**Kick-off memo: suspended electric unicycle**

Experienced riders want a self-balancing, one-wheeled electric vehicle for long rides on broken roads and tracks. We will build 1,500 a year and sell it as a premium product.

**Rider and ride**
- Riders weigh 75 to 150 kg. When stepping on, the whole weight may stand on one pedal.
- At least 90 mm of wheel travel, with 8 mm left around the tyre at full travel.
- Every rider must be able to set a standing sag of 20 to 30 mm. Reaching the end of travel should take no more than 3,500 N.
- Pedals fold up and stay up. Unloaded, the tread is 210 to 290 mm above the ground, with at least 20 mm of height adjustment.
- The shins steer and brace against the body, so it must be comfortable there.

**Power**
- At least 2,600 Wh on board, charged by our existing 168 V charger with its GX20 plug.
- At least 3,500 W continuous. It must hold a long 10 % hill with the heaviest rider.

**Size and handling**
- With everything folded, no more than 750 mm long, 340 mm wide and 860 mm high; no more than 55 kg.
- It can be lifted from the front or the rear, and each grip must carry the whole machine. Switched off, it must wheel along by hand.
- It parks unattended on level ground.

**Must fit**
- A tubeless 100/90-14 scooter tyre on a standard 2.50 inch rim contour, so that riders can buy tyres anywhere.

**Environment**
- Rain, puddles, mud and grit.

**Making it**
- We are a metalworking shop. This volume will not pay for press tools, and our lathes cannot swing a part as large as this wheel's rim.

**Design reasoning**

**What the numbers ask for**

The heaviest rider puts 1,500 N on the pedals. On a 10 % hill, with a 55 kg machine, the tyre must push (150 + 55) × 9.81 × 0.1 = 201 N. At a radius of 268 mm that is 54 N·m. Balancing needs a reserve above that, so I design the drive and its supports for 120 N·m.

The charger fixes the battery voltage: 40 lithium cells in series at 4.2 V make 168 V. One string of 5 Ah cells holds 740 Wh. Three strings give 2,220 Wh, which is too little, so I take four, for 2,960 Wh.

The motor goes inside the wheel and turns the rim directly. A belt or gears would bring backlash, and a balancing machine crosses it every time the torque reverses. I buy a 4,000 W stator and magnet ring and make the axle, covers and rim around them.

**Where four packs can go**

Each pack measures 145 × 401 × 47 mm. Above the wheel they would lie two wide and two deep, adding 94 mm. The handle tops out at 781 mm without them, so that makes 875 mm, over the limit. They would also carry 11.5 kg high up. I stand them beside the wheel instead, two a side, in four housings.

The width follows from the middle: 50 mm of half tyre, 10 mm of gap and a 53 mm housing put the outer face at 113 mm. Folded pedals bring the total to 308 mm.

The height follows too. The tyre is 536 mm high, and 100 mm of travel and 10 mm of gap put the underside of the electronics box at 646 mm. The box bridges the two sides.

The housings are 6063 extrusions with 2.2 mm walls. Folded sheet would need its ribs and battery chamber added; one die gives them all, and a length turned end for end serves the other hand.

**Legs that leave room for the battery**

A swinging arm would have to pivot beyond the tyre, about 300 mm from the axle. It would sweep a wedge 100 mm high at the axle end, across one pack position on each side. Two telescopic legs, 70 mm wide, fit with the motor cable into the 106 mm between the walls of the battery chambers, so I use them.

Each leg has a 35 mm chromed steel stanchion clamped in an aluminium foot on the axle. It runs in two bushes in an extruded sliding tube. At 120 N·m the tyre pushes 448 N along the ground, 418 mm below the lower bush of an extended leg. If the legs share that equally, each bends under 94 N·m there: 94,000 / 1,620 mm³ = 58 MPa in a tube of 35 mm outside and 31 mm bore. The sliding tube is flatted where the tyre passes, which keeps the 10 mm side gap.

The spring is 5 mm wire, 30 mm outside, with 39 active coils: 81,500 × 5⁴ / (8 × 25³ × 39) = 10.4 N/mm, or 20.9 N/mm for the pair. About 30 kg of the machine rides on the springs. A 75 kg rider with 25 mm of preload sags 1,030 / 20.9 − 25 = 24.3 mm. A 150 kg rider with 60 mm sags 1,766 / 20.9 − 60 = 24.5 mm. Another 5 kg on the springs would add only 2 mm. A key in the damper's stud, under the foot, winds the spring seat up or down. Its 35 mm of travel takes a long thread on the damper, and a seat 40 mm high that never leaves its pin.

The end of the stroke asks for springs this soft. A pair of 31 N/mm would give the sag with only 10 to 30 mm of preload, but the heaviest rider would need (30 + 94) × 31 = 3,844 N to reach the rubber, too hard for the brief. With 20.9 N/mm it takes (60 + 94) × 20.9 = 3,219 N to reach the rubber at 94 mm, past the 90 mm that the brief asks for. At 100 mm the springs push with 160 × 20.9 = 3,344 N and are still 10 mm from solid. Their wire then carries about 850 MPa, or 1,100 MPa with the coil's curvature, so it is chrome-silicon spring steel. A rubber stop takes the last 6 mm and adds its own force there; it has to stay firm, or a hard landing would push the box on to the tyre.

The sliding tube is screwed to the housings and keyed between their ribs, and its cap bears on the underside of the box. If the box carried all 3,344 N, its eight M5 screws would take about 420 N each.

**Pedals at the seam**

The front and rear housings meet at the middle of each side, just where the pedal must hang. An 8 mm rail behind the thin walls ties them together and carries the threads for an extruded hanger. Three sets of holes, 13 mm apart, put the tread at 237, 250 or 263 mm.

The pedal turns on a 10 mm hardened pin and stops with its heel against the hanger. With 1,500 N on one pedal, 70 mm out from the pin, the moment is 105 N·m. The heel pushes back about 9 mm below the pin, so the pin sees some 11.5 kN over two shear planes, or about 75 MPa. An adjustable rubber block rubs on the hanger's knuckle and holds the pedal folded.

**Heat and water in the top box**

The box is an extruded channel with laser-cut end walls and lid, so it needs no large casting. The controller's MOSFETs sit over an aluminium plate and a thin gap pad, which lead their heat into the box floor. I estimate 68 W of loss on the long hill and a board 29 K above the box; both need testing. A gasket seals the lid, and cables enter through grommets and a gland.

**Making the rest**

The rim is gravity die-cast A356, heat-treated to T6 and milled, since it will not go on the lathe. The motor covers are die-cast and turned. Pedals, the red frame and the stand's bar are milled from 6061 plate. The mudguard, stand and lamp bracket are laser-cut and folded, without press tools. Tyre, packs, dampers, bushes, bearings, lamps, switches and screws are bought.

The frame gives an arched handle in front and two horns behind. A folding trolley handle lies on the lid, and a plunger latches it both down and up. Foam pads cover the box edges where the shins bear.

The stand's feet sit 280 mm apart on a 10 mm bar. On the stand's own web they would be only 130 mm apart, and I estimate that the parked machine would tip on a side slope of about 5 degrees: a nudge could drop 49 kg on a child. The bar doubles that to about 10 degrees and weighs 0.2 kg. With the whole 481 N on one foot, 64 mm out from the web, it bends under 31 N·m: 31,000 / 417 mm³ = 74 MPa.

**Order of assembly**

Fit valve and tyre to the rim, then build the motor into it and close the covers. Build the legs and clamp them in the feet on the axle. Load and close the four housings, screw them to the sliding tubes, then add the rails. Fit out the top box, screw it down, connect it and close the lid. Add the lamp, frame, stand and pads, and last the hangers and pedals.

**Against the brief**

- Travel 90 mm: met, 94 mm to the rubber and 100 mm with it squeezed.
- Tyre gap 8 mm: 10 mm above and beside a tyre of nominal size at full travel; for the largest 100/90-14 that the standard allows, the gap must still be worked out, and widened if under 8 mm.
- Sag 20 to 30 mm: met by calculation; the lightest and the heaviest rider can both set about 24 mm.
- End of travel within 3,500 N: 3,219 N at the heaviest setting reaches the rubber at 94 mm, so met by calculation if travel ends there, which the buyer has yet to confirm. Squeezing the rubber takes more: the springs need 3,344 N at 100 mm, and the rubber's force, still to be tested, comes on top. The 156 N left is too little for a firm stop, so if 100 mm counts, springs or stop must change.
- Whole weight on one pedal: pin and hanger screws hold even at the tread's edge, 127 mm out: 1,500 × 127 / 9 = 21.2 kN is 135 MPa in a pin that yields above 1,000, and 1,500 × 151 / 59 = 3.8 kN on the upper two M6 screws is 96 MPa, where stainless bears at least 210. The pedal's own bending has still to be worked out; housings and legs under that one-sided load are to be tested.
- Tread height and adjustment: met, 237 to 263 mm in three positions, 26 mm in all.
- Pedals fold and stay up: they fold through 90 degrees; the friction is to be tested.
- Shin comfort: to be tested with riders.
- Energy and charger: met, 2,960 Wh and 168 V with a GX20 socket.
- 3,500 W continuous: the motor's 4,000 W rating covers it if the maker confirms it as continuous; the controller's heat at that power is to be tested.
- The 10 % hill: it needs 54 N·m, under half of the 120 N·m that I design for; the motor's lasting torque and the heating are to be tested. Its 4,000 W at 1,980 rpm would be only 19 N·m, so the maker must first vouch for 54 N·m, or the motor must be stronger.
- Size: met, 685 × 308 × 781 mm over stand, pedals and handle.
- Mass 55 kg: met. My design figure is 47 kg, but the piece-by-piece tally comes to about 49 kg, so I am 2 kg over my own aim.
- Lifting: the front handle itself holds, as 481 N × 134 mm / 4 on its 29 × 9.5 mm top gives 37 MPa and 6061-T6 yields at about 270; its uprights and the horns are to be tested.
- Wheeling by hand: provided; to be tested.
- Parking on level ground: it leans back on its stand, whose feet are 280 mm apart, and I estimate that it tips on a side slope of about 10 degrees; to be tested.
- Standard tyre and rim contour: met, 100/90-14 on MT 2.50 × 14.
- Rain and grit: to be tested.
- Cost: not costed.

One more trade-off: the housings enclose the wheel so closely that they must come off for a tyre change.

design.py (build123d, millimetres) builds the pieces and their assembly, and ends with product, the parts list, where each made piece names the folder of its shop programs. Its other words: bodies: what moves as one, the first standing still; joins: how the copies of a body hold; joints: a tree, each at 0 in the pose drawn; after: joints that move first; holds_by: the pair that keeps a setting, or hand, or load; stops: copies that meet at the end of a range; couples: gears, screws, belts and cables; rolls: how it runs on the floor; springs: their two ends; cables: drawn only; order: each copy with the way it comes from, and how far; show: about six seconds of the product at work; stands: false if it is held, hung or bolted down; along: threaded on before the wire is fixed; bends: pressed aside as the other moves; carries: the load of its use; yearly: how many are made in a year; spec: the ratings, loads, sizes and flows of such a product. Part 1 of 3:

FILE: design.py
"""Electric unicycle, 168 V: a hub motor between two fork legs that carry four battery housings. It rides toward -x."""
from math import cos, radians, sin, tan

from build123d import *


# Wheel: a 100/90-14 tyre on an ISO 4249 MT 2.50 x 14 rim
TYRE_R, TYRE_W, CROWN_R, TREAD_PITCHES, TREAD_DEPTH = 268, 100, 54, 24, 3.5
BEAD_R, FLANGE_R, WELL_R, RIM_W, RIM_OUTSIDE = 178.8, 192.5, 166, 63.5, 75
SEAT_TAPER, SEAT_W, HUMP_R, HUMP_Z, FLARE_R = 5, 10.5, 178.5, 18, 189
TOE_R, WELL_Z = BEAD_R - SEAT_W * tan(radians(SEAT_TAPER)), HUMP_Z - 0.5 - HUMP_R + WELL_R
HUB_R, HUB_BORE, HUB_W = 146, 272, 54
SPOKES, SPOKE_W, WHEEL_TURN = 12, 48, 6
COVER_SCREW_R, COVER_FLANGE, COVER_TOP, COVER_WALL = 141, 4, 45, 3
COVER_LIP, SPIGOT_H, SPIGOT_PLAY, VALVE_HOLE = 46.5, 4, 0.25, 11.5
BEARING_ID, BEARING_OD, BEARING_W, BEARING_Z = 80, 100, 10, 33  # 6816-2RS
BEAD_GRIP, BEARING_GRIP, JOURNAL_GRIP, STATOR_GRIP = 0.6, 0.03, 0.02, 0.05  # interference; bearing seats N7 and m5
JOURNAL_PLAY, END_FLOAT = 0.03, 0.4  # the right bearing floats on the axle
AXLE_L, AXLE_BORE, STATOR_SEAT, STATOR_W, COLLAR_D = 96, 44, 85, 40, 90
AXLE_SCREWS = [(x, y) for x in (-26, 26) for y in (-18, 18)]
KEY_L, KEY_W, KEY_H, KEY_SUNK, KEY_Z = 32, 10, 8, 5, -1  # DIN 6885 A
CABLE_D, LEAD_SLOT, LEAD_Z = 13, (20, 11), 26  # the motor cable, three cores of 6 mm2 and a sensor lead, and its way into the axle, potted with silicone

# Fork legs
LEG_Y, STROKE = 81, 100
STANCHION_D, STANCHION_BORE, STANCHION_L = 35, 31, 294
FOOT_W, FOOT_OUT, FOOT_TOP, FOOT_BOTTOM, FOOT_SEAT, FOOT_LEAF, SLIT = 70, 20, 27, -50, -43, 12, 2
FOOT_IN = LEG_Y - AXLE_L / 2
PINCH_SCREWS = [(26, 0), (26, -37)]
LEAD_EXIT_X, GUIDE_Y, GUIDE_W, GUIDE_T, GUIDE_SCREWS, GUIDE_TIES = -14, 24, 16, 3, (0, -37), (-70, -82)
CLIP_X, CLIP_REACH, CLIP_T, CLIP_W, CLIP_ZS = 31, 13.5, 1.2, 10, (15, 150)
PLUG_FLANGE, PLUG_H, PLUG_Z, STUD_HOLE = 3, 10, TYRE_R + FOOT_SEAT, 8.2
BUMP, BUMP_GIVE, BUMP_PLATE_T, BUMP_SCREWS = (58, 40, 17), 6, 3, [(-22, -22.5), (22, -22.5)]  # the rubber takes the last 6 of the stroke
SLIDER_Z = TYRE_R + FOOT_TOP + BUMP[2] - BUMP_GIVE + STROKE + BUMP_PLATE_T
SLIDER_L, SLIDER_R, SLIDER_W, SLIDER_BORE, FLANGE_X, WING_T, FLAT_Y, FLAT_ZS = 233, 25, 70, 38, 27, 4, 21, (35, 210)
BUSH_OD, BUSH_L, BUSH_ZS, SEAL_OD, SEAL_H = 39, 20, (9, 88), 45, 7
BUSH_GRIP, SEAL_GRIP = 0.08, 0.3  # oversize as sold
CAP_THREAD, CAP_PITCH, CAP_L, CAP_D, CAP_HEAD, CAP_FLOOR, CAP_WELL = 40, 1.5, 12, 48, 4, 5, 20
DAMPER_L, DAMPER_Z, ADJUSTER_THREAD = 230, PLUG_Z + PLUG_H, 16
ROD_L = SLIDER_Z + SLIDER_L - CAP_L - DAMPER_Z
SPRING_SEAT_D, SPRING_SEAT_H, SEAT_LIFT, SEAT_TRAVEL, SEAT_PIN, SEAT_PIN_X = 30.5, 40, 3, 35, 4, 11.5
SPRING_Z, SPRING_OD, SPRING_WIRE, SPRING_COILS, PRELOAD = DAMPER_Z + SEAT_LIFT + SPRING_SEAT_H, 30, 5, 39, 25 + SEAT_LIFT
SPRING_L = DAMPER_Z + ROD_L - SPRING_Z  # 10.4 N/mm; a preload of 25 to 60 gives riders of 75 to 150 kg a sag of 24

# Battery housings: x from the seam, y inward from the outer face, z from the lower edge
SIDE_Y, HOUSING_Z, HOUSING_H, HOUSING_T, WALL = 113, 206, 437, 53, 2.2
SEAM, CHAMBER_X0, CHAMBER_X1, LID_X = 0.25, 55, 201, 124
END_X, PACK_X, SLIDER_BACK = CHAMBER_X1 + WALL, (CHAMBER_X0 + CHAMBER_X1) / 2, LEG_Y - SIDE_Y + WALL
RIB_X, RIB = SLIDER_W / 2 + 0.1, 3  # ribs key the slider fore and aft, and its cap bears on the box
EXTRUDED_PLAY = 0.3  # a side, beside faces that stay as extruded
PANEL_X, NOSE_X, NOSE_Y0, NOSE_Y1 = 213.5, 232, 15, 31
TAB_W, TAB_H, CUT_X, NOSE_CUT = 37, 14, 207, 32
LID_SCREW_STEP, LID_SCREW_IN = 60, 7
SLIDER_SCREWS = [(17, 431), (23, 235)]
SPARE_HOLES = [(20, 420), (20, 408)]  # M6 mounts for leg pads
RAIL_SCREWS = [(30, 177), (30, -4)]
HANGER_X, HANGER_STEP, HANGER_SPAN = 9, 13, 52
HANGER_HOLES = [(HANGER_X, z + k * HANGER_STEP) for z in (0, HANGER_SPAN) for k in range(3)]  # three pedal heights
NOSE_SCREW_X, UPRIGHT_ZS, STAND_ZS = 220, (427, 411.5, 396), (171, 119)
WINDOW_TOP, WINDOW_STEP, WINDOW_H, WINDOW_SKEW, WINDOW_FROM, WINDOW_TO = 389, 84, 54, 14, 2, 17
LID_T, LID_LEG_W, LID_LEG_H, LID_L, LID_RELIEF = 3, 9, 11, 168, 16
LID_LEG_Y = HOUSING_T / 2 - WALL - EXTRUDED_PLAY
BOX_SCREW_X, BOX_SCREW_Y = 40, 67
LEAD_Y, PACK_SLOT, GROMMET_GRIP, GROMMET_WALL, GROMMET_L = 71, (26, 13), 0.4, 2.2, 14  # an XT60 plug, 16 x 8, passes the grommet
HEAD_ROOM = 5  # threads behind the thin wall are chamfered to clear the countersunk heads
PACK, CUSHION_T = (145, 47, 401), 10
RAIL_W, RAIL_T, RAIL_L, RAIL_Z = 69.5, 8, 200, -13

# Pedals: x along the pin, y outward along the tread, z toward the underside
PIN_D, PIN_PLAY, PIN_L, PIN_FLAT_L, PIN_Y = 10, 0.05, 156, 32, 137
PIN_Z = HOUSING_Z + 47
TREAD, WEB, UNDERSIDE, HEEL, PEDAL_X, PEDAL_Y = -10, 2, 14, 10, 156, 127
KNUCKLE_R, KNUCKLE_L, RIB_X0, RIB_X1, RIB_TIP, RIB_FROM, WING_FROM = 12, 47, 21, 31, 3, 45, 80
CELL_X, CELL_Y, CELL_R, CELL_BAR = 79.5, 66, 24.5, 10
STUDS = [(s * x, y) for s in (-1, 1) for x, y in [(151, 103), (151, 66), (150, 34), (108, 115.5), (104, 66), (67, 87), (67, 45), (26, 122), (26, 66)]]
BLOCK_W, BLOCK_Y0, BLOCK_Y1, BLOCK_Z, BLOCK_R = 22, 11, 25, -5, 3.2
PRESSURE_PLATE, POCKET_Y, RECESS_Y, FRICTION_SCREW_Z = (19, 18.5, 2), 28, 34, 6
PLATE, PLATE_Y, PLATE_SCREW_X = (45, 15, 1.5), 23, 17
HANGER_L, HANGER_T, HANGER_Y, LOCK_X, GROOVE_DEPTH = 90, 6, 5, 12, 0.5

# Top box: z from its underside
BOX_Z, BOX_X, BOX_Y, BOX_H, BOX_FLOOR, BOX_WALL, BOX_BAND, BAND_H = HOUSING_Z + HOUSING_H + LID_T, 212, 82, 61, 4, 3, 10, 18
WALL_X, WALL_T, WALL_SCREW_ZS = 206, 8, (25, 37, 47)
GASKET_T, GASKET_GAP, BOX_LID_T, END_SCREW_Y = 1.2, 1, 3, 25
TOP_Z = BOX_Z + BOX_H + GASKET_GAP + BOX_LID_T
LIP_SCREWS = [(x, y) for x in range(-180, 181, 72) for y in (-76.5, 76.5)]
BOX_LID_SCREWS = LIP_SCREWS + [(-WALL_X, -END_SCREW_Y), (-WALL_X, END_SCREW_Y)]
BUTTON_Y, BUTTON_Z = 42, 39
TAIL_Y, GLAND_X, GLAND_Y = 45, -182, 24
MOTOR_ENTRY, ENTRY_D = (-28, 59), 18  # lugs and Hall plug pass the hole
BOARD, BOARD_X, BOARD_Y, BOARD_GAP = (360, 110, 2), 12, -5, 6  # the places below are measured on the board
PHASE_PITCH, PHASE_Y = 72, -13
PHASE_TERMINALS, PACK_PLUGS = [(-6 + k * PHASE_PITCH, PHASE_Y) for k in (-1, 0, 1)], [(134, y) for y in range(-42, 25, 22)]
BMS_PLUGS = [(158, y - 4.5) for x, y in PACK_PLUGS]
BRIDGE_SCREWS = [(x + dx, y + dy) for x, y in PHASE_TERMINALS for dx, dy in ((0, -30), (0, 30), (PHASE_PITCH / 2, 0))]
INLET_SCREWS = [(144.5, -25), (144.5, 19), (175, -50), (175, 50)]
BOARD_SCREWS = BRIDGE_SCREWS + INLET_SCREWS + [(-175, -50), (-175, 19), (-175, 50), (-114, PHASE_Y), (-30, 50), (80, 50)]
HEAT_PLATE, HEAT_PLATE_X, HEAT_PAD_T, SPACER_D = (216, 80, 5), -1, 1.25, 6
INSULATOR, INSULATOR_X = (74, 114, 1.5), 146
PLUGS = {"headlight": (-175.5, -3), "beeper": (-175.5, 9), "power button": (-175.5, 29), "light button": (-175.5, 39), "display": (-158, 51), "halls": (-46, 51), "tail lamps": (93, 51),
         "charge": (155.5, 46)}
TAPE, TAPE_X, TAPE_Y = (60, 12, 2), 72, 75
DISPLAY, DISPLAY_X, DISPLAY_SCREW_X = (110, 84, 9), -140, 40
LAMP_X, LAMP_Z, LAMP_W, LAMP_PIVOT_X, LAMP_SCREW_Y, SHEET = -250, 617, 80, -228, 25, 2
GUARD_W, GUARD_T, GUARD_R, GUARD_SCREWS = 96, 1.5, 6, [(x, y) for x in (175, WALL_X) for y in (-30, 30)]
GUARD_NOTCH = (BOARD_X + INLET_SCREWS[-1][0], GUARD_W / 2, 12)  # clears the tip of a board screw
GUARD_LINE = [(165, BOX_Z), (225, BOX_Z), (278, 550), (283, 458), (302, 441)]
STAND_X, STAND_Z, STAND_LEAN, STAND_H, STAND_T = 343, 385, 19, 46, 3
STAND_BAR, STAND_FOOT_Y, BAR_SCREW_Y = (305, 25, 10), 140, 65

# Red frame
FRAME_T, EDGE, HANDLE_EDGE, UPRIGHT_Y = 10, 1.5, 1.2, 77
BUMPER_Z, BUMPER_H, BUMPER_Y, BUMPER_END, BUMPER_NOSE, BUMPER_SEAT, REAR_SHIFT = 658, 20, 101, 161, 309, 96, 9
BUMPER_HOLES, BUMPER_SLOT_W = (169, 189, 217, 237), 13
HANDLE_Z, HANDLE_X, HANDLE_L, HANDLE_LEANS, HANDLE_SCREWS = 721, -260, 47, (42, 30), (-247.5, -223.5)
HORN_X, HORN_Z, HORN_TILT, HORN_L, HORN_LEANS, HORN_SCREW, HORN_LIP = 249, 688, 4, 72, (44, 20), 22, 6.5
TROLLEY_X, TROLLEY_L, TROLLEY_W, TROLLEY_T = 195, 195, 104, 12
TROLLEY_Z, HINGE_FRONT, HINGE_W, HINGE_H = TOP_Z + 3 + TROLLEY_T / 2, -22.5, 46, 18
EAR_T, EAR_GAP, EAR_SCREW_X, WAVE_T, SHOULDER_D, SHOULDER_L = 9, 0.3, 177, 0.5, 8, 10
LATCH_THREAD, LATCH_L, LATCH_PIN, LATCH_TRAVEL = 10, 17, 5, 5
EAR_Y = TROLLEY_W / 2 + EAR_GAP

PITCH = {3: 0.5, 4: 0.7, 5: 0.8, 6: 1, 8: 1.25, 10: 1, 16: 1.5}
X, Y, Z = Vector(1, 0, 0), Vector(0, 1, 0), Vector(0, 0, 1)
DOWN, UP = (Align.CENTER, Align.CENTER, Align.MAX), (Align.CENTER, Align.CENTER, Align.MIN)


def outline(*corners, mode=Mode.ADD):
    """A polygon in the sketch; a corner's third number is its radius."""
    with BuildSketch(mode=Mode.PRIVATE) as sketch:
        Polygon(*[c[:2] for c in corners], align=None)
        for x, y, *radius in corners:
            if radius:
                fillet(sketch.vertices().sort_by_distance((x, y, 0))[0], radius[0])
    add(sketch.sketch, mode=mode)


def both(*half):
    """Corners on the +x side, and their mirror images."""
    return [*half, *[(-x, *rest) for x, *rest in reversed(half)]]


def facing(way, points):
    """Places on a face that looks along way."""
    return [Location(Plane(p, z_dir=way)) for p in points]


def hole(d, depth, sink=0):
    Cylinder(d / 2, depth, align=DOWN, mode=Mode.SUBTRACT)
    if sink:
        Cone(d / 2, sink / 2, (sink - d) / 2, align=DOWN, mode=Mode.SUBTRACT)


def tapped(d, depth, sink=0):
    """A blind thread, drilled three pitches deeper."""
    hole(d, depth, sink)
    hole(round(d - PITCH[d], 1), depth + 3 * PITCH[d])


def turned(*corners):
    """A solid of revolution about z, from its corners (r, z)."""
    with BuildPart(mode=Mode.PRIVATE) as part:
        with BuildSketch(Plane.XZ):
            outline(*corners)
        revolve(axis=Axis.Z)
    return part.part


def ring(bore, outside, height, z=0):
    return turned((bore / 2, z), (outside / 2, z), (outside / 2, z + height), (bore / 2, z + height))


def flat_edges(part, axis=Axis.Z):
    """The edges of a plate's two faces."""
    faces = part.faces().filter_by(axis).group_by(axis)
    return faces[0].edges() + faces[-1].edges()


# ---- Wheel and motor
COVER_SCREWS = PolarLocations(COVER_SCREW_R, SPOKES, 180 / SPOKES).locations
VALVE = Rot(0, 0, 75) * Location(((WELL_R + HUMP_R) / 2, 0, (WELL_Z + HUMP_Z - 0.5) / 2), (0, -45, 0))  # on the flank of the well


def tread_groove(*stations):
    """A V groove in the crown; stations: (angle round the wheel, angle over the crown, half width)."""
    sections = []
    for around, over, half in stations:
        place = Rot(0, 0, around) * Pos(TYRE_R - CROWN_R, 0, 0) * Rot(0, -over, 0) * Pos(CROWN_R, 0, 0)
        slant = Vector(0, sin(radians(over)), cos(radians(over))) * 1.6 * half
        sections.append(place * Wire.make_polygon([-X * TREAD_DEPTH, 2 * X + slant, 2 * X - slant]))
    return Solid.make_loft(sections, ruled=True)


def make_tyre():
    with BuildPart() as tyre:
        with BuildSketch(Plane.XZ):
            with BuildLine():
                bead = Polyline((232, 42), (220, 43), (196, 26), (TOE_R - BEAD_GRIP, RIM_W / 2 - SEAT_W), (BEAD_R - BEAD_GRIP, RIM_W / 2), (FLARE_R, RIM_W / 2),
                                (FLANGE_R + 0.5, 34.8), (FLANGE_R + 0.5, 38), (200, 41), (201, 42.5))
                wall = ThreePointArc(bead @ 1, (227, TYRE_W / 2), (236, 49.3))
                crown = ThreePointArc(wall @ 1, (261, 26.6), (TYRE_R - 0.04, 2))
                Polyline(crown @ 1, (TYRE_R - TREAD_DEPTH, 1), (TYRE_R - TREAD_DEPTH, 0))
                ThreePointArc((232, 42), (252, 24.5), (TYRE_R - 8, 0))
                mirror(about=Plane.XZ)
            make_face()
        revolve(axis=Axis.Z)
    grooves = [tread_groove((-9.5, 55, 2.6), (-7.8, 41, 2.4), (-3, 24, 2.2), (3.5, 17.5, 1.6), (10, 15, 0.5)), tread_groove((-0.8, 54, 2.6), (0, 44, 2.2), (2, 35, 0.6))]
    grooves += [g.mirror(Plane.XY) for g in grooves]
    return (Rot(0, 0, 4) * tyre.part).cut(*[p * g for p in PolarLocations(0, TREAD_PITCHES) for g in grooves])


def rim_well(stock=0):
    """The tyre's side of the rim's section, the MT contour: well, safety humps, tapered bead seats and flared flanges."""
    flange, cast = RIM_W / 2, BEAD_R + stock
    seat = [(HUMP_R, HUMP_Z - 0.5), (HUMP_R, HUMP_Z + 0.5), (TOE_R, HUMP_Z + 2), (TOE_R, flange - SEAT_W), (BEAD_R, flange)]
    if stock:
        seat = [(cast, WELL_Z + cast - WELL_R), (cast, flange - 1.5 * stock), (FLARE_R - 3, flange - stock), (FLARE_R - 2.5, flange)]
    half = [(WELL_R, WELL_Z, 4), *seat, (FLARE_R, flange, 6), (FLANGE_R + 1, flange + 3.5)]
    return [(r, -z, *round_) for r, z, *round_ in reversed(half)] + half


def rim_casting(stock=0):
    face, bore = HUB_W / 2 + stock, HUB_BORE / 2 - stock
    with BuildPart() as rim:
        with BuildSketch():
            with PolarLocations(0, SPOKES):
                outline((HUB_R - 2, -14), (BEAD_R, -11), (BEAD_R, 11), (HUB_R - 2, 14))
        extrude(amount=SPOKE_W / 2, taper=3)
        with BuildSketch(Plane.XY.offset(SPOKE_W / 2)):
            with PolarLocations(161, SPOKES):
                SlotOverall(25, 11)
        extrude(amount=3 - SPOKE_W / 2, taper=3, mode=Mode.SUBTRACT)
        add(turned((bore, 0), (HUB_R + 1, 0), (HUB_R, face), (bore, face)))
        add(turned((WELL_R - 4.5, 0), (FLANGE_R, 0), (FLANGE_R, RIM_W / 2 - 2), (FLANGE_R - 0.3, RIM_OUTSIDE / 2, 2), (186, RIM_OUTSIDE / 2, 4), (174.5, 35, 3), (173.6, 18.6, 6), (WELL_R - 4, 7, 6)))
        mirror(about=Plane.XY)
        well = rim_well(stock)
        add(turned(*well, (200, well[-1][1]), (200, well[0][1])), mode=Mode.SUBTRACT)
    return rim.part


def make_rim():  # solution-treated and aged to T6 before it is milled
    with BuildPart() as rim:
        add(rim_casting())
        with Locations(*[side * Pos(0, 0, HUB_W / 2) * p for side in (Rot(), Rot(180, 0, 0)) for p in COVER_SCREWS]):
            tapped(4, 11)
        with Locations(VALVE * Pos(0, 0, 8)):
            hole(VALVE_HOLE, 12)  # for a snap-in valve, ISO 14960
    return rim.part


def cover_casting(stock=0):
    seat, lip, face = (BEARING_OD - BEARING_GRIP) / 2 - stock, BEARING_Z + BEARING_W - stock, HUB_W / 2
    spigot, inside, draft = (HUB_BORE - SPIGOT_PLAY) / 2 + stock, COVER_TOP - COVER_WALL, 0.6 * bool(stock)
    with BuildPart() as cover:
        add(turned((COVER_LIP + 0.1, COVER_TOP), (123, COVER_TOP, 15), (136, face + COVER_FLANGE, 1), (HUB_R + stock, face + COVER_FLANGE), (HUB_R + stock + draft / 2, face - stock),
                   (spigot, face - stock), (spigot - draft / 2, face - SPIGOT_H), (132.5, face - SPIGOT_H), (132, 31, 2), (121.5, inside, 12), (55.5, inside, 2), (55, BEARING_Z),
                   (seat, BEARING_Z), (seat - draft, lip), (COVER_LIP, lip)))
    return cover.part


def make_motor_cover():
    with BuildPart() as cover:
        add(cover_casting())
        with Locations(*[Pos(0, 0, HUB_W / 2 + COVER_FLANGE) * p for p in COVER_SCREWS]):
            hole(4.5, COVER_FLANGE)
    return cover.part


def axle_profile(stock=0):
    end, seat = AXLE_L / 2, (STATOR_SEAT + STATOR_GRIP) / 2 + stock
    loose, tight = (BEARING_ID - JOURNAL_PLAY) / 2 + stock, (BEARING_ID + JOURNAL_GRIP) / 2 + stock
    return [(loose - 1, end), (loose, end - 1), (loose, BEARING_Z - END_FLOAT), (seat, BEARING_Z - END_FLOAT), (seat, -STATOR_W / 2), (COLLAR_D / 2, -STATOR_W / 2),
            (COLLAR_D / 2, -LEAD_Z), (seat, -LEAD_Z), (seat, -BEARING_Z), (tight, -BEARING_Z), (tight, 1 - end), (tight - 1, -end)]


def make_axle():
    with BuildPart() as axle:
        add(turned((AXLE_BORE / 2, AXLE_L / 2), *axle_profile(), (AXLE_BORE / 2, -AXLE_L / 2)))
        for way in (1, -1):
            with Locations(*facing(Z * way, [(x, y, way * AXLE_L / 2) for x, y in AXLE_SCREWS])):
                tapped(8, 21)
        with BuildSketch(Plane.ZX.offset(STATOR_SEAT / 2 - KEY_SUNK)):
            with Locations((KEY_Z, 0)):
                SlotOverall(KEY_L, KEY_W)
        extrude(amount=KEY_H, mode=Mode.SUBTRACT)
        with BuildSketch(Plane.ZX):
            with Locations((LEAD_Z, 0)):
                SlotOverall(*LEAD_SLOT, rotation=90)
        extrude(amount=COLLAR_D / 2, mode=Mode.SUBTRACT)
    return axle.part


def make_key():
    with BuildPart() as key:
        with BuildSketch():
            SlotOverall(KEY_L, KEY_W)
        extrude(amount=KEY_H)
        chamfer(flat_edges(key), 0.5)
    return key.part


def make_stator():  # carrier, laminations and coils as one body
    half = [(STATOR_SEAT / 2, STATOR_W / 2), (52, STATOR_W / 2), (54, 4), (96, 4), (96, 20), (101, 20), (101, 28, 4), (123, 28, 4), (123, 20), (128, 20)]
    with BuildPart() as stator:
        add(turned(*half, *[(r, -z, *round_) for r, z, *round_ in reversed(half)]))
        with Locations((0, STATOR_SEAT / 2, 0)):
            Box(KEY_W, 2 * (KEY_H - KEY_SUNK) + 0.6, STATOR_W, mode=Mode.SUBTRACT)
    return stator.part

def make_bearing_ring(outer):  # the inner ring carries the balls
    r, gap = (BEARING_OD if outer else BEARING_ID) / 2, 0.05 if outer else 0
    return turned((r, 0), (r, BEARING_W), *[(x + gap, z) for x, z in ((45, BEARING_W), (45, 7.5), (47.5, 5), (45, 2.5), (45, 0))])


def make_valve():  # its neck is squeezed in the rim's hole, and its stem points sideways
    with BuildPart() as valve:
        add(turned((1.5, -3), (7.2, -3, 1), (7.2, 0), (6.3, 0), (6.3, 5), (6.8, 6), (4.5, 14), (0, 14), (0, 12), (1.5, 12)))
        with BuildLine(Plane.XZ) as stem:
            FilletPolyline((0, 14), (0, 19), (11, 30), radius=8)
        with BuildSketch(Plane.XY.offset(14)):
            Circle(3.8)
        sweep(path=stem.line)
    return valve.part

# ---- Fork legs
def make_fork_foot():
    with BuildPart() as foot:
        with BuildSketch(Plane.XY.offset(FOOT_BOTTOM)):
            outline(*both((FOOT_W / 2, -FOOT_OUT), (FOOT_W / 2, FOOT_IN)))
            Circle(12, mode=Mode.SUBTRACT)
            Rectangle(FOOT_W, SLIT, align=(Align.MIN, Align.CENTER), mode=Mode.SUBTRACT)
        extrude(amount=FOOT_TOP - FOOT_BOTTOM)
        with Locations((0, 0, FOOT_TOP)):
            hole(STANCHION_D, FOOT_TOP - FOOT_SEAT)
        with Locations(*facing(-Y, [(x, -FOOT_OUT, z) for x, z in AXLE_SCREWS])):
            hole(14, FOOT_OUT + FOOT_IN - FOOT_LEAF)
            hole(8.5, FOOT_OUT + FOOT_IN)
        with Locations(*facing(-Y, [(x, -FOOT_OUT, z) for x, z in PINCH_SCREWS])):
            hole(11, 8)
            hole(6.6, FOOT_OUT)
        with Locations(*facing(-Y, [(x, SLIT / 2, z) for x, z in PINCH_SCREWS])):
            tapped(6, 19)
        with BuildSketch(Plane.XZ.offset(-FOOT_IN)):  # channel for the motor cable
            SlotCenterPoint((LEAD_EXIT_X, FOOT_BOTTOM), (0, 0), CABLE_D + 1)
        extrude(amount=CABLE_D + 0.5, mode=Mode.SUBTRACT)
        with Locations(*facing(-X, [(-FOOT_W / 2, GUIDE_Y, z) for z in GUIDE_SCREWS])):
            tapped(4, 10, HEAD_ROOM)
    return foot.part


def make_cable_guide():
    """Holds the motor cable under the foot, from where it hangs in a loop that rolls with the stroke."""
    with BuildPart() as guide:
        with BuildSketch():
            outline(*both((GUIDE_W / 2, GUIDE_TIES[1] - GUIDE_W / 2, 4), (GUIDE_W / 2, GUIDE_SCREWS[0] + GUIDE_W / 2, 4)))
            with Locations(*[(0, y) for y in GUIDE_TIES]):
                Circle(2, mode=Mode.SUBTRACT)
        extrude(amount=-GUIDE_T)
        with Locations(*[(0, y) for y in GUIDE_SCREWS]):
            hole(4.5, GUIDE_T, sink=8)
    return guide.part


def stanchion_profile():
    r = STANCHION_D / 2 - 0.03
    return [(r - 0.5, 0), (r, 0.5), (r, STANCHION_L - 2), (r - 0.7, STANCHION_L)]


def make_stanchion():
    return turned((STANCHION_BORE / 2, 0), *stanchion_profile(), (STANCHION_BORE / 2, STANCHION_L))


def plug_profile():
    r, flange = STANCHION_BORE / 2 - 0.15, STANCHION_D / 2 - 0.1
    return [(r - 1, PLUG_H), (r, PLUG_H - 1), (r, PLUG_FLANGE), (flange, PLUG_FLANGE), (flange, 0)]


def make_stanchion_plug():
    with BuildPart() as plug:
        add(turned((STUD_HOLE / 2, PLUG_H), *plug_profile(), (STUD_HOLE / 2, 0)))
        with Locations((SEAT_PIN_X, 0, PLUG_H)):
            hole(SEAT_PIN, PLUG_H)
    return plug.part


def make_spring_seat():
    """A nut on the damper, kept from turning by a pin: turning the damper's stud from under the foot sets the preload."""
    with BuildPart() as seat:
        add(ring(ADJUSTER_THREAD, SPRING_SEAT_D, SPRING_SEAT_H))
        with Locations((SEAT_PIN_X, 0, SPRING_SEAT_H)):
            hole(SEAT_PIN + 0.3, SPRING_SEAT_H)
    return seat.part


def make_bump_stop():
    with BuildPart() as stop:
        with BuildSketch():
            RectangleRounded(*BUMP[:2], 10)
        extrude(amount=BUMP[2], taper=2)
        Cone(STANCHION_D / 2 - 0.4, STANCHION_D / 2, BUMP[2], align=UP, mode=Mode.SUBTRACT)
    return stop.part


def make_bump_plate():
    """Keeps the seal in, and carries the bump stop's load past it into the slider."""
    with BuildPart() as plate:
        with BuildSketch():
            outline(*both((BUMP[0] / 2, SLIDER_BACK + 0.5, 2), (BUMP[0] / 2, SLIDER_R, 12)))
            Circle(STANCHION_D / 2 + 1, mode=Mode.SUBTRACT)
        extrude(amount=-BUMP_PLATE_T)
        with Locations(*facing(-Z, [(x, y, -BUMP_PLATE_T) for x, y in BUMP_SCREWS])):
            hole(4.5, BUMP_PLATE_T, sink=8)
    return plate.part


def make_fork_spring():
    return ring(SPRING_OD - 2 * SPRING_WIRE, SPRING_OD, SPRING_L)


def slider_section():
    back, wing = SLIDER_BACK, SLIDER_BACK + WING_T
    with BuildSketch() as section:
        Circle(SLIDER_R)
        outline(*both((11, wing, 2), (12, back, 1), (SLIDER_W / 2, back, 0.5), (SLIDER_W / 2, wing, 0.5), (FLANGE_X, wing, 0.5), (FLANGE_X, back + 14, 1), (17, back + 15)))
        Circle(SLIDER_BORE / 2, mode=Mode.SUBTRACT)
    return section.sketch


def make_slider():
    lift = HOUSING_Z - SLIDER_Z
    with BuildPart() as slider:
        extrude(slider_section(), SLIDER_L, dir=Z)
        with Locations(Rot(180, 0, 0)):
            hole(SEAL_OD, SEAL_H)
            hole(BUSH_OD, BUSH_ZS[1] + BUSH_L)
        with Locations((0, 0, SLIDER_L)):
            hole(CAP_THREAD, CAP_L + 4)
            hole(CAP_THREAD - CAP_PITCH, CAP_L + 9)
        with Locations((0, FLAT_Y, FLAT_ZS[0])):  # a flat where the tyre passes
            Box(SLIDER_W, SLIDER_R, FLAT_ZS[1] - FLAT_ZS[0], align=(Align.CENTER, Align.MIN, Align.MIN), mode=Mode.SUBTRACT)
        with Locations(*facing(-Y, [(x, SLIDER_BACK, z + lift) for x, z in both(*SLIDER_SCREWS)])):
            tapped(4, 11, HEAD_ROOM)
        with Locations(*facing(-Y, [(x, SLIDER_BACK, z + lift) for x, z in both(*SPARE_HOLES)])):
            tapped(6, 9)
        with Locations(*facing(-Y, [(CLIP_X, SLIDER_BACK, z) for z in CLIP_ZS])):
            hole(4, WING_T)
        with Locations(*facing(-Z, BUMP_SCREWS)):
            tapped(4, 9)
    return slider.part


def make_fork_cap():
    r = CAP_THREAD / 2
    with BuildPart() as cap:
        add(turned((STUD_HOLE / 2, -CAP_L), (r - 1, -CAP_L), (r, 1 - CAP_L), (r, -3), (r - 1.2, -3), (r - 1.2, 0), (CAP_D / 2, 0), (CAP_D / 2, CAP_HEAD), (STUD_HOLE / 2, CAP_HEAD)))
        with Locations((0, 0, CAP_HEAD)):
            hole(CAP_WELL, CAP_HEAD + CAP_L - CAP_FLOOR)  # for the rod's nut and a socket
            with PolarLocations(15, 2):
                hole(4.2, 5)  # for a pin spanner
    return cap.part


def hex_socket(z, way):
    """For a 4 mm key in the end of a stud that looks along way."""
    with BuildPart(mode=Mode.PRIVATE) as socket:
        with BuildSketch(Plane((0, 0, z), z_dir=way)):
            RegularPolygon(2, 6, major_radius=False)
        extrude(amount=-5)
    return socket.part


def make_damper_body():  # the rebound needle is set through its stud
    r, shoulder, stud = ADJUSTER_THREAD / 2, SPRING_SEAT_H + SEAT_TRAVEL, -PLUG_H - 11
    return turned((0, stud), (4, stud), (4, 0), (r, 0), (r, shoulder), (9, shoulder), (9, DAMPER_L), (4.05, DAMPER_L), (4.05, DAMPER_L - 10), (7, DAMPER_L - 10), (7, shoulder + 5),
                  (0, shoulder + 5)) - hex_socket(stud, -Z)


def make_damper_rod():  # drawn at full extension, with the top-out spring as part of its piston
    tip = ROD_L + CAP_L + CAP_HEAD - 0.5
    return turned((0, DAMPER_L - 40), (6.95, DAMPER_L - 40), (6.95, DAMPER_L - 10), (4, DAMPER_L - 10), (4, ROD_L - 6), (6, ROD_L - 6), (6, ROD_L), (4, ROD_L), (4, tip), (0, tip)) - hex_socket(tip, Z)


def make_cable_clip():
    r = CABLE_D / 2 + CLIP_T
    with BuildPart() as clip:
        with BuildSketch():
            outline((-3.4, 0), (CLIP_REACH, 0), (CLIP_REACH, 2 * CLIP_T), (-3.4, 2 * CLIP_T))
            with Locations((CLIP_REACH, r)):
                Circle(r)
                Circle(CABLE_D / 2, mode=Mode.SUBTRACT)
        extrude(amount=CLIP_W / 2, both=True)
        with Locations(*facing(Y, [(0, 2 * CLIP_T, 0)])):
            hole(4.3, 2 * CLIP_T)
    return clip.part


def make_fork_seal():
    r, out = STANCHION_D / 2, (SEAL_OD + SEAL_GRIP) / 2
    return turned((r + 0.3, 0), (out, 0), (out, SEAL_H), (out - 1.5, SEAL_H), (r + 2.5, 4), (r + 1, SEAL_H), (r - 0.4, SEAL_H - 1), (r - 0.4, SEAL_H - 2))


# ---- Battery housings
NOSE_WAY = Vector(NOSE_X - PANEL_X, NOSE_Y0).normalized()
NOSE_FACE = Plane((PANEL_X, 0, 0), x_dir=NOSE_WAY, z_dir=NOSE_WAY.cross(Z))
LID_ZS = (LID_SCREW_IN, HOUSING_H - LID_SCREW_IN)


def housing_section():
    inner = HOUSING_T - WALL
    with BuildSketch() as section:
        outline((SEAM, 0), (PANEL_X, 0), (NOSE_X, NOSE_Y0, 1), (NOSE_X, NOSE_Y1, 1), (END_X, NOSE_Y1, 0.5), (END_X, HOUSING_T, 2),
                (CHAMBER_X0 - WALL, HOUSING_T, 2), (CHAMBER_X0 - WALL, WALL, 1), (SEAM, WALL))
        outline((RIB_X, WALL), (RIB_X + RIB, WALL), (RIB_X + RIB, WALL + RIB, 0.5), (RIB_X, WALL + RIB, 0.5))
        outline((CHAMBER_X0, WALL, 1), (CHAMBER_X1, WALL, 1), (CHAMBER_X1, inner, 1), (CHAMBER_X0, inner, 1), mode=Mode.SUBTRACT)
        outline((END_X, WALL), (PANEL_X - 1, WALL), (NOSE_X - WALL, NOSE_Y0 + 1.4, 1), (NOSE_X - WALL, NOSE_Y1 - WALL, 1), (END_X, NOSE_Y1 - WALL, 1), mode=Mode.SUBTRACT)
    return section.sketch


def nose_windows():
    with BuildSketch() as windows:
        for k in range(4):
            top = WINDOW_TOP - k * WINDOW_STEP
            outline((WINDOW_TO, top, 2.2), (WINDOW_FROM, top - WINDOW_SKEW, 2.2), (WINDOW_FROM, top - WINDOW_SKEW - WINDOW_H, 2.2), (WINDOW_TO, top - WINDOW_H, 2.2))
    return windows.sketch


def make_housing():
    """Rear left and front right; the other two are its mirror image."""
    with BuildPart() as housing:
        extrude(Pos(0, 0, -TAB_H) * housing_section(), HOUSING_H + TAB_H, dir=Z)
        with BuildSketch(Plane.XZ.offset(-WALL)):  # the lower end is cut back, but for a tab at the seam
            outline((-5, -20), (TAB_W - 8, -20), (TAB_W - 8, -TAB_H), (TAB_W, -TAB_H, 4), (TAB_W, 0, 2.5), (CUT_X, 0), (NOSE_X + 2.5, 1.1 * NOSE_CUT), (240, -20), (240, -25))
        extrude(amount=WALL, mode=Mode.SUBTRACT)
        with BuildSketch(Plane.XZ.offset(-WALL)):
            outline((0, -20), (0, 0), (CUT_X, 0), (NOSE_X + 2.5, 1.1 * NOSE_CUT), (240, -20))
        extrude(amount=-HOUSING_T, mode=Mode.SUBTRACT)
        with BuildSketch(NOSE_FACE):
            add(nose_windows())
        extrude(amount=-WALL - 0.5, mode=Mode.SUBTRACT)
        lid_screws = [(LID_X + k * LID_SCREW_STEP, z) for k in (-1, 0, 1) for z in LID_ZS]
        with Locations(*facing(-Y, [(x, 0, z) for x, z in lid_screws + SLIDER_SCREWS + RAIL_SCREWS])):
            hole(4.5, WALL, sink=8)
        with Locations(*facing(Y, [(x, HOUSING_T, z) for x, z in lid_screws if x != LID_X])):
            hole(4.5, WALL, sink=8)
        with Locations(*facing(-Y, [(x, 0, z) for x, z in SPARE_HOLES + HANGER_HOLES])):
            hole(6.6, WALL)
        with Locations(*facing(-Y, [(CUT_X + 2, 0, z) for z in (227, 243)])):
            hole(3, WALL)
        with Locations(*facing(-Y, [(NOSE_SCREW_X, 0, z) for z in UPRIGHT_ZS])):
            hole(9, NOSE_Y0 + 1)  # the way to the upright's screws
        with Locations(*facing(Y, [(NOSE_SCREW_X, NOSE_Y1, z) for z in UPRIGHT_ZS + STAND_ZS])):
            hole(5.5, WALL)
        with Locations(*facing(X, [(NOSE_X, NOSE_Y1 - 6, z) for z in UPRIGHT_ZS[:2]])):
            hole(3, WALL)
    return housing.part


def make_mirrored_housing():
    return mirror(make_housing(), Plane.YZ)


def lid_section():
    leg = LID_LEG_Y
    with BuildSketch() as section:
        outline(*both((HOUSING_T / 2, LID_T, 0.5), (HOUSING_T / 2, 0), (leg, 0), (leg, -LID_LEG_H, 1), (leg - LID_LEG_W, -LID_LEG_H, 1), (leg - LID_LEG_W, 0, 2)))
    return section.sketch


def end_plate(inner_end, inner_screws):
    leg = LID_LEG_Y
    with BuildPart() as plate:
        with BuildSketch(Plane.YZ.offset(-inner_end)):
            add(lid_section())
        extrude(amount=inner_end + LID_L / 2)
        with Locations((-LID_L / 2, 0, 0), (LID_L / 2, 0, 0)):
            Box(2 * LID_RELIEF, HOUSING_T, LID_LEG_H, align=DOWN, mode=Mode.SUBTRACT)
        with Locations(*facing(-Y, [(k * LID_SCREW_STEP, -leg, -LID_SCREW_IN) for k in (-1, 0, 1)]), *facing(Y, [(k * LID_SCREW_STEP, leg, -LID_SCREW_IN) for k in inner_screws])):
            hole(4, LID_LEG_W, HEAD_ROOM)
    return plate.part


def make_housing_floor():  # it ends at the chamber's wall, where the motor cable passes, and fits either hand of housing
    return end_plate(LID_X - CHAMBER_X0 + WALL, (-1, 0, 1))


def make_housing_lid():
    middle = SIDE_Y - HOUSING_T / 2
    with BuildPart() as lid:
        add(end_plate(LID_L / 2, (-1, 1)))
        with Locations(*[(x, middle - BOX_SCREW_Y, LID_T) for x in (-BOX_SCREW_X, BOX_SCREW_X)]):
            hole(5, LID_T + LID_LEG_H)
        with BuildSketch():  # for the pack's leads
            with Locations((0, middle - LEAD_Y)):
                SlotOverall(*PACK_SLOT)
        extrude(amount=LID_LEG_H, both=True, mode=Mode.SUBTRACT)
    return lid.part


def make_grommet():  # a sleeve that lines the slots of lid and box
    with BuildPart() as grommet:
        with BuildSketch():
            SlotOverall(*[size + GROMMET_GRIP for size in PACK_SLOT])
            SlotOverall(*[size + GROMMET_GRIP - 2 * GROMMET_WALL for size in PACK_SLOT], mode=Mode.SUBTRACT)
        extrude(amount=GROMMET_L)
    return grommet.part


def make_pack_cushion():
    x, y = (CHAMBER_X1 - CHAMBER_X0) / 2, HOUSING_T / 2 - WALL
    with BuildPart() as cushion:
        with BuildSketch():
            outline(*both((x, -y, 2), (x, y, 2), (18, y, 2), (18, 7, 5)))
        extrude(amount=CUSHION_T)
    return cushion.part


def rail_outline():
    with BuildSketch() as plate:
        outline(*both((RAIL_W / 2, 0, 2), (RAIL_W / 2, RAIL_L, 2)))
        outline(*both((RAIL_W / 2 - 12, 105, 10), (RAIL_W / 2 - 12, RAIL_L - 15, 10)), mode=Mode.SUBTRACT)
    return plate.sketch


def make_hanger_rail():
    with BuildPart() as rail:
        extrude(Plane.XZ * rail_outline(), RAIL_T, dir=Y)
        for d, sink, points in ((4, HEAD_ROOM, RAIL_SCREWS), (6, 0, HANGER_HOLES)):
            with Locations(*facing(-Y, [(x, 0, z - RAIL_Z) for x, z in both(*points)])):
                hole(d, RAIL_T, sink)
    return rail.part


# ---- Pedals
HANGER_BACK = SIDE_Y - PIN_Y
HANGER_SCREWS = [(x, HANGER_Y + k * HANGER_SPAN / 2) for k in (-1, 1) for x in (-HANGER_X, HANGER_X)]


def hanger_section():
    low, high, plate = HANGER_Y - 33, HANGER_Y + 33, HANGER_BACK + HANGER_T
    with BuildSketch() as section:
        outline((low, HANGER_BACK), (high, HANGER_BACK), (high, plate, 1), (22, plate, 2), (22, TREAD, 1), (-15, TREAD, 1), (-15, plate), (low, plate, 1))
        Circle(KNUCKLE_R)
        outline((-KNUCKLE_R, 0), (-KNUCKLE_R, TREAD), (KNUCKLE_R, TREAD), (KNUCKLE_R, 0))
    return section.sketch


def make_pedal_hanger():
    with BuildPart() as hanger:
        with BuildSketch(Plane.YZ):
            add(hanger_section())
        extrude(amount=HANGER_L / 2, both=True)
        with BuildSketch(Plane.XY.offset(TREAD)):  # seats for the pedal's heels, beside the knuckle
            Rectangle(HANGER_L, 2 * KNUCKLE_R)
            Rectangle(KNUCKLE_L, 2 * KNUCKLE_R, mode=Mode.SUBTRACT)
        extrude(amount=30, mode=Mode.SUBTRACT)
        with Locations(*facing(X, [(KNUCKLE_L / 2, 0, 0)])):
            hole(PIN_D, KNUCKLE_L)
        with Locations(*[(x, y, HANGER_BACK + HANGER_T) for x, y in HANGER_SCREWS]):
            hole(6.6, HANGER_T)
        with Locations(*facing(-Y, [(x, -KNUCKLE_R, 0) for x in (-LOCK_X, LOCK_X)])):
            hole(5, KNUCKLE_R)
    return hanger.part


def rib_top(x, y):
    """The pedal's underside falls toward the tips of its ribs."""
    drop = UNDERSIDE - RIB_TIP
    return UNDERSIDE - drop * max(0, (y - RIB_FROM) / (PEDAL_Y - RIB_FROM), (abs(x) - WING_FROM) / (PEDAL_X - WING_FROM))


def pedal_grooves():
    """Ends of the slanted V grooves across the four ribs."""
    middles = [(s * (RIB_X0 + RIB_X1) / 2, 53 + 3.7 * k, 6) for s in (-1, 1) for k in range(18)]
    middles += [(-93 - 5.5 * k, 15.5 + 1.7 * k, 10) for k in range(10)] + [(89 + 3 * k, 14.5 + 0.95 * k, 5.5) for k in range(19)]
    return [[Vector(x + s * h, y - s * h, rib_top(x + s * h, y - s * h) - GROOVE_DEPTH) for s in (-1, 1)] for x, y, h in middles]

def make_pedal():
    notch = KNUCKLE_L / 2 + 0.25
    with BuildSketch() as windows:
        outline((RIB_X1 + 2, 35), (75, 17.5), (146, 39), (146, 100), (84, 118), (RIB_X1 + 2, 118))
        with Locations((CELL_X, CELL_Y)):
            RegularPolygon(CELL_R + CELL_BAR / 2 / cos(radians(30)), 6, mode=Mode.SUBTRACT)
            with PolarLocations(45, 6):
                Rectangle(90, CELL_BAR, mode=Mode.SUBTRACT)
            RegularPolygon(CELL_R - CELL_BAR / 2 / cos(radians(30)), 6)
        mirror(about=Plane.YZ)
        with Locations((0, 93)):
            RegularPolygon(19, 6)
        fillet(windows.vertices(), 3.2)
    with BuildPart() as pedal:
        with BuildSketch(Plane.XY.offset(TREAD)):
            outline(*both((notch, KNUCKLE_R + 3.5, 3.2), (notch, -HEEL), (80, -HEEL, 3), (86, 9, 6), (PEDAL_X, 30, 8), (PEDAL_X, 107, 8), (86, PEDAL_Y, 40)))
        extrude(amount=UNDERSIDE - TREAD)
        with BuildSketch(Plane.XY.offset(WEB)):
            outline((RIB_X1, 33, 6), (75, 15, 6), (165, 42), (165, 135), (RIB_X1, 135))
            mirror(about=Plane.YZ)
            outline(*both((RIB_X0, RECESS_Y, 4.5), (RIB_X0, 135)))
        extrude(amount=UNDERSIDE, mode=Mode.SUBTRACT)
        extrude(Pos(0, 0, TREAD) * windows.sketch, WEB - TREAD, dir=Z, mode=Mode.SUBTRACT)
        web = pedal.faces().filter_by(Plane.XY).filter_by_position(Axis.Z, WEB - 0.1, WEB + 0.1)
        chamfer([e for f in web for w in f.inner_wires() for e in w.edges()], 1)
        with BuildSketch(Plane.YZ):
            outline((RIB_FROM, UNDERSIDE), (PEDAL_Y, RIB_TIP), (PEDAL_Y, UNDERSIDE))
            with Locations((-HEEL, TREAD)):  # the heel is rounded to swing past the hanger
                Rectangle(2 * HEEL, 2 * HEEL)
            Circle(HEEL, mode=Mode.SUBTRACT)
        extrude(amount=PEDAL_X, both=True, mode=Mode.SUBTRACT)
        with BuildSketch(Plane.XZ):
            outline((WING_FROM, UNDERSIDE), (PEDAL_X, RIB_TIP), (PEDAL_X, UNDERSIDE))
            mirror(about=Plane.YZ)
        extrude(amount=RIB_FROM, both=True, mode=Mode.SUBTRACT)
        vee = Face(Wire.make_polygon([(0, 0), (1, 1), (-1, 1)]))
        add([Solid.extrude(Plane(a, x_dir=Z.cross(b - a), z_dir=b - a) * vee, b - a) for a, b in pedal_grooves()], mode=Mode.SUBTRACT)
        with BuildSketch(Plane.XY.offset(BLOCK_Z)):
            outline(*both((BLOCK_W / 2, 0), (BLOCK_W / 2, POCKET_Y, BLOCK_R)))
        extrude(amount=UNDERSIDE - BLOCK_Z, mode=Mode.SUBTRACT)
        with Locations(*facing(X, [(100, 0, 0)])):
            hole(PIN_D, 200)
        with Locations((-PLATE_SCREW_X, PLATE_Y, UNDERSIDE), (PLATE_SCREW_X, PLATE_Y, UNDERSIDE)):
            tapped(3, 8)
        with Locations(*[(x, y, UNDERSIDE) for x, y in STUDS]):
            hole(4, UNDERSIDE - TREAD)
        with Locations(*facing(Y, [(0, RECESS_Y, FRICTION_SCREW_Z)])):
            hole(5, RECESS_Y - POCKET_Y)  # for the friction screw
    return pedal.part


def make_pedal_pin():
    r, end = (PIN_D - PIN_PLAY) / 2, PIN_L / 2
    with BuildPart() as pin:
        add(turned((0, -end), (r - 0.5, -end), (r, 0.5 - end), (r, end - 0.5), (r - 0.5, end), (0, end)))
        with Locations((0, -PIN_D / 2, 0)):
            Box(PIN_D, 2, PIN_FLAT_L, mode=Mode.SUBTRACT)  # flat for the locking screws
        with Locations(*facing(Z, [(0, 0, end)]), *facing(-Z, [(0, 0, -end)])):
            tapped(5, 6)  # for a puller
    return pin.part

def make_friction_block():  # the friction screw squeezes it against the knuckle, here by 1 mm
    with BuildPart() as block:
        with BuildSketch():
            RectangleRounded(BLOCK_W, BLOCK_Y1 - BLOCK_Y0, BLOCK_R)
        extrude(amount=UNDERSIDE - BLOCK_Z)
    return block.part


def make_pressure_plate():
    with BuildPart() as plate:
        with BuildSketch():
            RectangleRounded(*PRESSURE_PLATE[:2], 1)
        extrude(amount=PRESSURE_PLATE[2])
    return plate.part


def make_friction_plate():
    with BuildPart() as plate:
        with BuildSketch():
            RectangleRounded(*PLATE[:2], 2)
            with GridLocations(2 * PLATE_SCREW_X, 0, 2, 1):
                Circle(1.7, mode=Mode.SUBTRACT)
        extrude(amount=PLATE[2])
    return plate.part


# ---- Top box
BOX_SCREWS = [(s * LID_X + x, y) for s in (-1, 1) for x in (-BOX_SCREW_X, BOX_SCREW_X) for y in (-BOX_SCREW_Y, BOX_SCREW_Y)]
PACK_LEADS = [(x, y) for x in (-LID_X, LID_X) for y in (-LEAD_Y, LEAD_Y)]
LAMP_SCREWS = [(-WALL_X, y) for y in (-LAMP_SCREW_Y, LAMP_SCREW_Y)]
HINGE_SCREWS = [(WALL_X, y) for y in (-END_SCREW_Y, END_SCREW_Y)]
EAR_SCREWS = [(EAR_SCREW_X, s * (EAR_Y + EAR_T / 2)) for s in (-1, 1)]
BOX_BUMPER_XS = [x for b in BUMPER_HOLES[:2] for x in (-b, b + REAR_SHIFT)]


def box_inside(play=0):
    """Half of the channel's inner face: a thick band for the bumpers' screws, and a lip for the lid's."""
    band, wall = BOX_Y - BOX_BAND - play, BOX_Y - BOX_WALL - play
    return [(band, BOX_FLOOR, 0.5), (band, BAND_H + play, 1.5), (wall, BAND_H + play, 1.5), (wall, BOX_H - 9 - play, 1.5), (band, BOX_H - 9 - play, 1.5), (band, BOX_H)]


def box_section():
    with BuildSketch() as section:
        outline(*both((BOX_Y, 0, 1), (BOX_Y, BOX_H)))
        outline(*both(*box_inside()), mode=Mode.SUBTRACT)
    return section.sketch


def make_box_channel():
    with BuildPart() as box:
        with BuildSketch(Plane.YZ):
            add(box_section())
        extrude(amount=BOX_X, both=True)
        floor_holes = [(5.5, BOX_SCREWS), (ENTRY_D, [MOTOR_ENTRY]), (16, [(GLAND_X, GLAND_Y)]), (16.5, [(GLAND_X, 0)]),
                       (4.5, LAMP_SCREWS + GUARD_SCREWS[2:]), (4, GUARD_SCREWS[:2]), (3, [(BOARD_X + x, BOARD_Y + y) for x, y in BOARD_SCREWS])]
        for d, points in floor_holes:
            with Locations(*[(x, y, BOX_FLOOR) for x, y in points]):
                hole(d, BOX_FLOOR)
        with BuildSketch():
            with Locations(*PACK_LEADS):
                SlotOverall(*PACK_SLOT)
        extrude(amount=BAND_H, mode=Mode.SUBTRACT)
        with Locations(*[(x, y, BOX_H) for x, y in LIP_SCREWS]):
            hole(4, 11)
        for s in (-1, 1):
            with Locations(*facing(Y * s, [(x, s * BOX_Y, z) for x in (-WALL_X, WALL_X) for z in WALL_SCREW_ZS])):
                hole(4.5, BOX_WALL, sink=8)
            with Locations(*facing(Y * s, [(x, s * BOX_Y, BUMPER_Z - BOX_Z) for x in BOX_BUMPER_XS])):
                hole(5, BOX_BAND)
    return box.part


def end_wall(openings, bottom_ys):
    with BuildPart() as wall:
        with BuildSketch(Plane.YZ):
            outline(*both(*box_inside(EXTRUDED_PLAY)))
            for y, d in openings:
                with Locations((y, BUTTON_Z)):
                    Circle(d / 2, mode=Mode.SUBTRACT)
        extrude(amount=WALL_T / 2, both=True)
        sides = [p for s in (-1, 1) for p in facing(Y * s, [(0, s * (BOX_Y - BOX_WALL - EXTRUDED_PLAY), z) for z in WALL_SCREW_ZS])]
        with Locations(*sides, *facing(Z, [(0, y, BOX_H) for y in (-END_SCREW_Y, END_SCREW_Y)]), *facing(-Z, [(0, y, BOX_FLOOR) for y in bottom_ys])):
            tapped(4, 12)
    return wall.part


def make_front_wall():
    return end_wall([(-BUTTON_Y, 19.2), (BUTTON_Y, 19.2)], [y for x, y in LAMP_SCREWS])


def make_rear_wall():
    return end_wall([(0, 20.2), (-TAIL_Y, 19.2), (TAIL_Y, 19.2)], [y for x, y in GUARD_SCREWS[2:]])


def make_lid_gasket():
    with BuildPart() as gasket:
        with BuildSketch():
            RectangleRounded(2 * BOX_X, 2 * BOX_Y, 2)
            RectangleRounded(2 * BOX_X - 24, 2 * BOX_Y - 24, 3, mode=Mode.SUBTRACT)
            with Locations(*BOX_LID_SCREWS, *HINGE_SCREWS):
                Circle(2.25, mode=Mode.SUBTRACT)
        extrude(amount=GASKET_T)
    return gasket.part


def make_box_lid():
    with BuildPart() as lid:
        with BuildSketch():
            RectangleRounded(2 * BOX_X, 2 * BOX_Y, 2)
            for d, points in ((4.5, HINGE_SCREWS + EAR_SCREWS), (3.4, [(DISPLAY_X - DISPLAY_SCREW_X, 0), (DISPLAY_X + DISPLAY_SCREW_X, 0)]), (10, [(DISPLAY_X, 0)])):
                with Locations(*points):
                    Circle(d / 2, mode=Mode.SUBTRACT)
        extrude(amount=-BOX_LID_T)
        with Locations(*BOX_LID_SCREWS):
            hole(4.5, BOX_LID_T, sink=8)
    return lid.part


def make_controller_board():
    with BuildPart() as board:
        with BuildSketch():
            Rectangle(*BOARD[:2])
            with Locations(*BOARD_SCREWS):
                Circle(1.6, mode=Mode.SUBTRACT)
        extrude(amount=BOARD[2])
    return board.part


def under_bridge(margin, thickness):
    """A sheet under the MOSFETs, with windows for the terminals and holes for the spacers."""
    with BuildPart() as sheet:
        with BuildSketch():
            with Locations((HEAT_PLATE_X, PHASE_Y)):
                RectangleRounded(HEAT_PLATE[0] + 2 * margin, HEAT_PLATE[1] + 2 * margin, 3)
            with Locations(*PHASE_TERMINALS):
                RectangleRounded(17 - 2 * margin, 17 - 2 * margin, 2, mode=Mode.SUBTRACT)
            with Locations(*BRIDGE_SCREWS):
                Circle(SPACER_D / 2 + 0.25, mode=Mode.SUBTRACT)
            with Locations(max(BRIDGE_SCREWS)):  # the last hole is open to the edge
                Rectangle(2 * SPACER_D, SPACER_D + 0.5, align=(Align.MIN, Align.CENTER), mode=Mode.SUBTRACT)
        extrude(amount=thickness)
    return sheet.part


def make_heat_plate():  # bonded to the box's floor with heat-conducting adhesive
    return under_bridge(0, HEAT_PLATE[2])


def make_heat_pad():  # a soft, ceramic-filled gap pad of 3 W/mK and 5 kV, squeezed to 1 mm
    return under_bridge(1.5, HEAT_PAD_T)


def make_insulator():  # self-adhesive, under the pins of pack plugs, fuses and capacitors
    with BuildPart() as sheet:
        with BuildSketch():
            with Locations((INSULATOR_X, 0)):
                RectangleRounded(*INSULATOR[:2], 3)
            with Locations(*INLET_SCREWS):
                Circle(SPACER_D / 2 + 0.25, mode=Mode.SUBTRACT)
        extrude(amount=INSULATOR[2])
    return sheet.part


def pad_body(filled=False):
    """Stands on the box's underside level, on the +y side; filled: with the room under it."""
    top, seat = TOP_Z - BOX_Z, TOP_Z - BOX_Z + TAPE[2]
    under = [(95, 2), (94.5, 19, 10), (BOX_Y, 57), (BOX_Y, seat), (68, seat)]
    with BuildPart() as pad:
        with BuildSketch(Plane.YZ):
            outline((68.5, top + 17, 2), (88, top + 17, 13), (106.5, 16, 4), (107, 2), *([(66, 2), (68, seat)] if filled else under))
        extrude(amount=215, both=True)
        with BuildSketch(Plane.XZ):
            outline((-203, 2), (212, 2), (203, 90), (-200, 90))
        extrude(amount=-110, mode=Mode.INTERSECT)
    return pad.part


def make_right_pad():
    with BuildPart() as pad:
        add(pad_body())
        with BuildSketch(Plane.XZ):  # notches for the bumpers
            outline((-220, 0), (-143, 0), (-152, 26, 5), (-220, 26))
            outline((171, 0), (220, 0), (220, 26), (172, 26, 4))
        extrude(amount=-110, mode=Mode.SUBTRACT)
    return pad.part


def make_left_pad():
    return mirror(make_right_pad(), Plane.XZ)
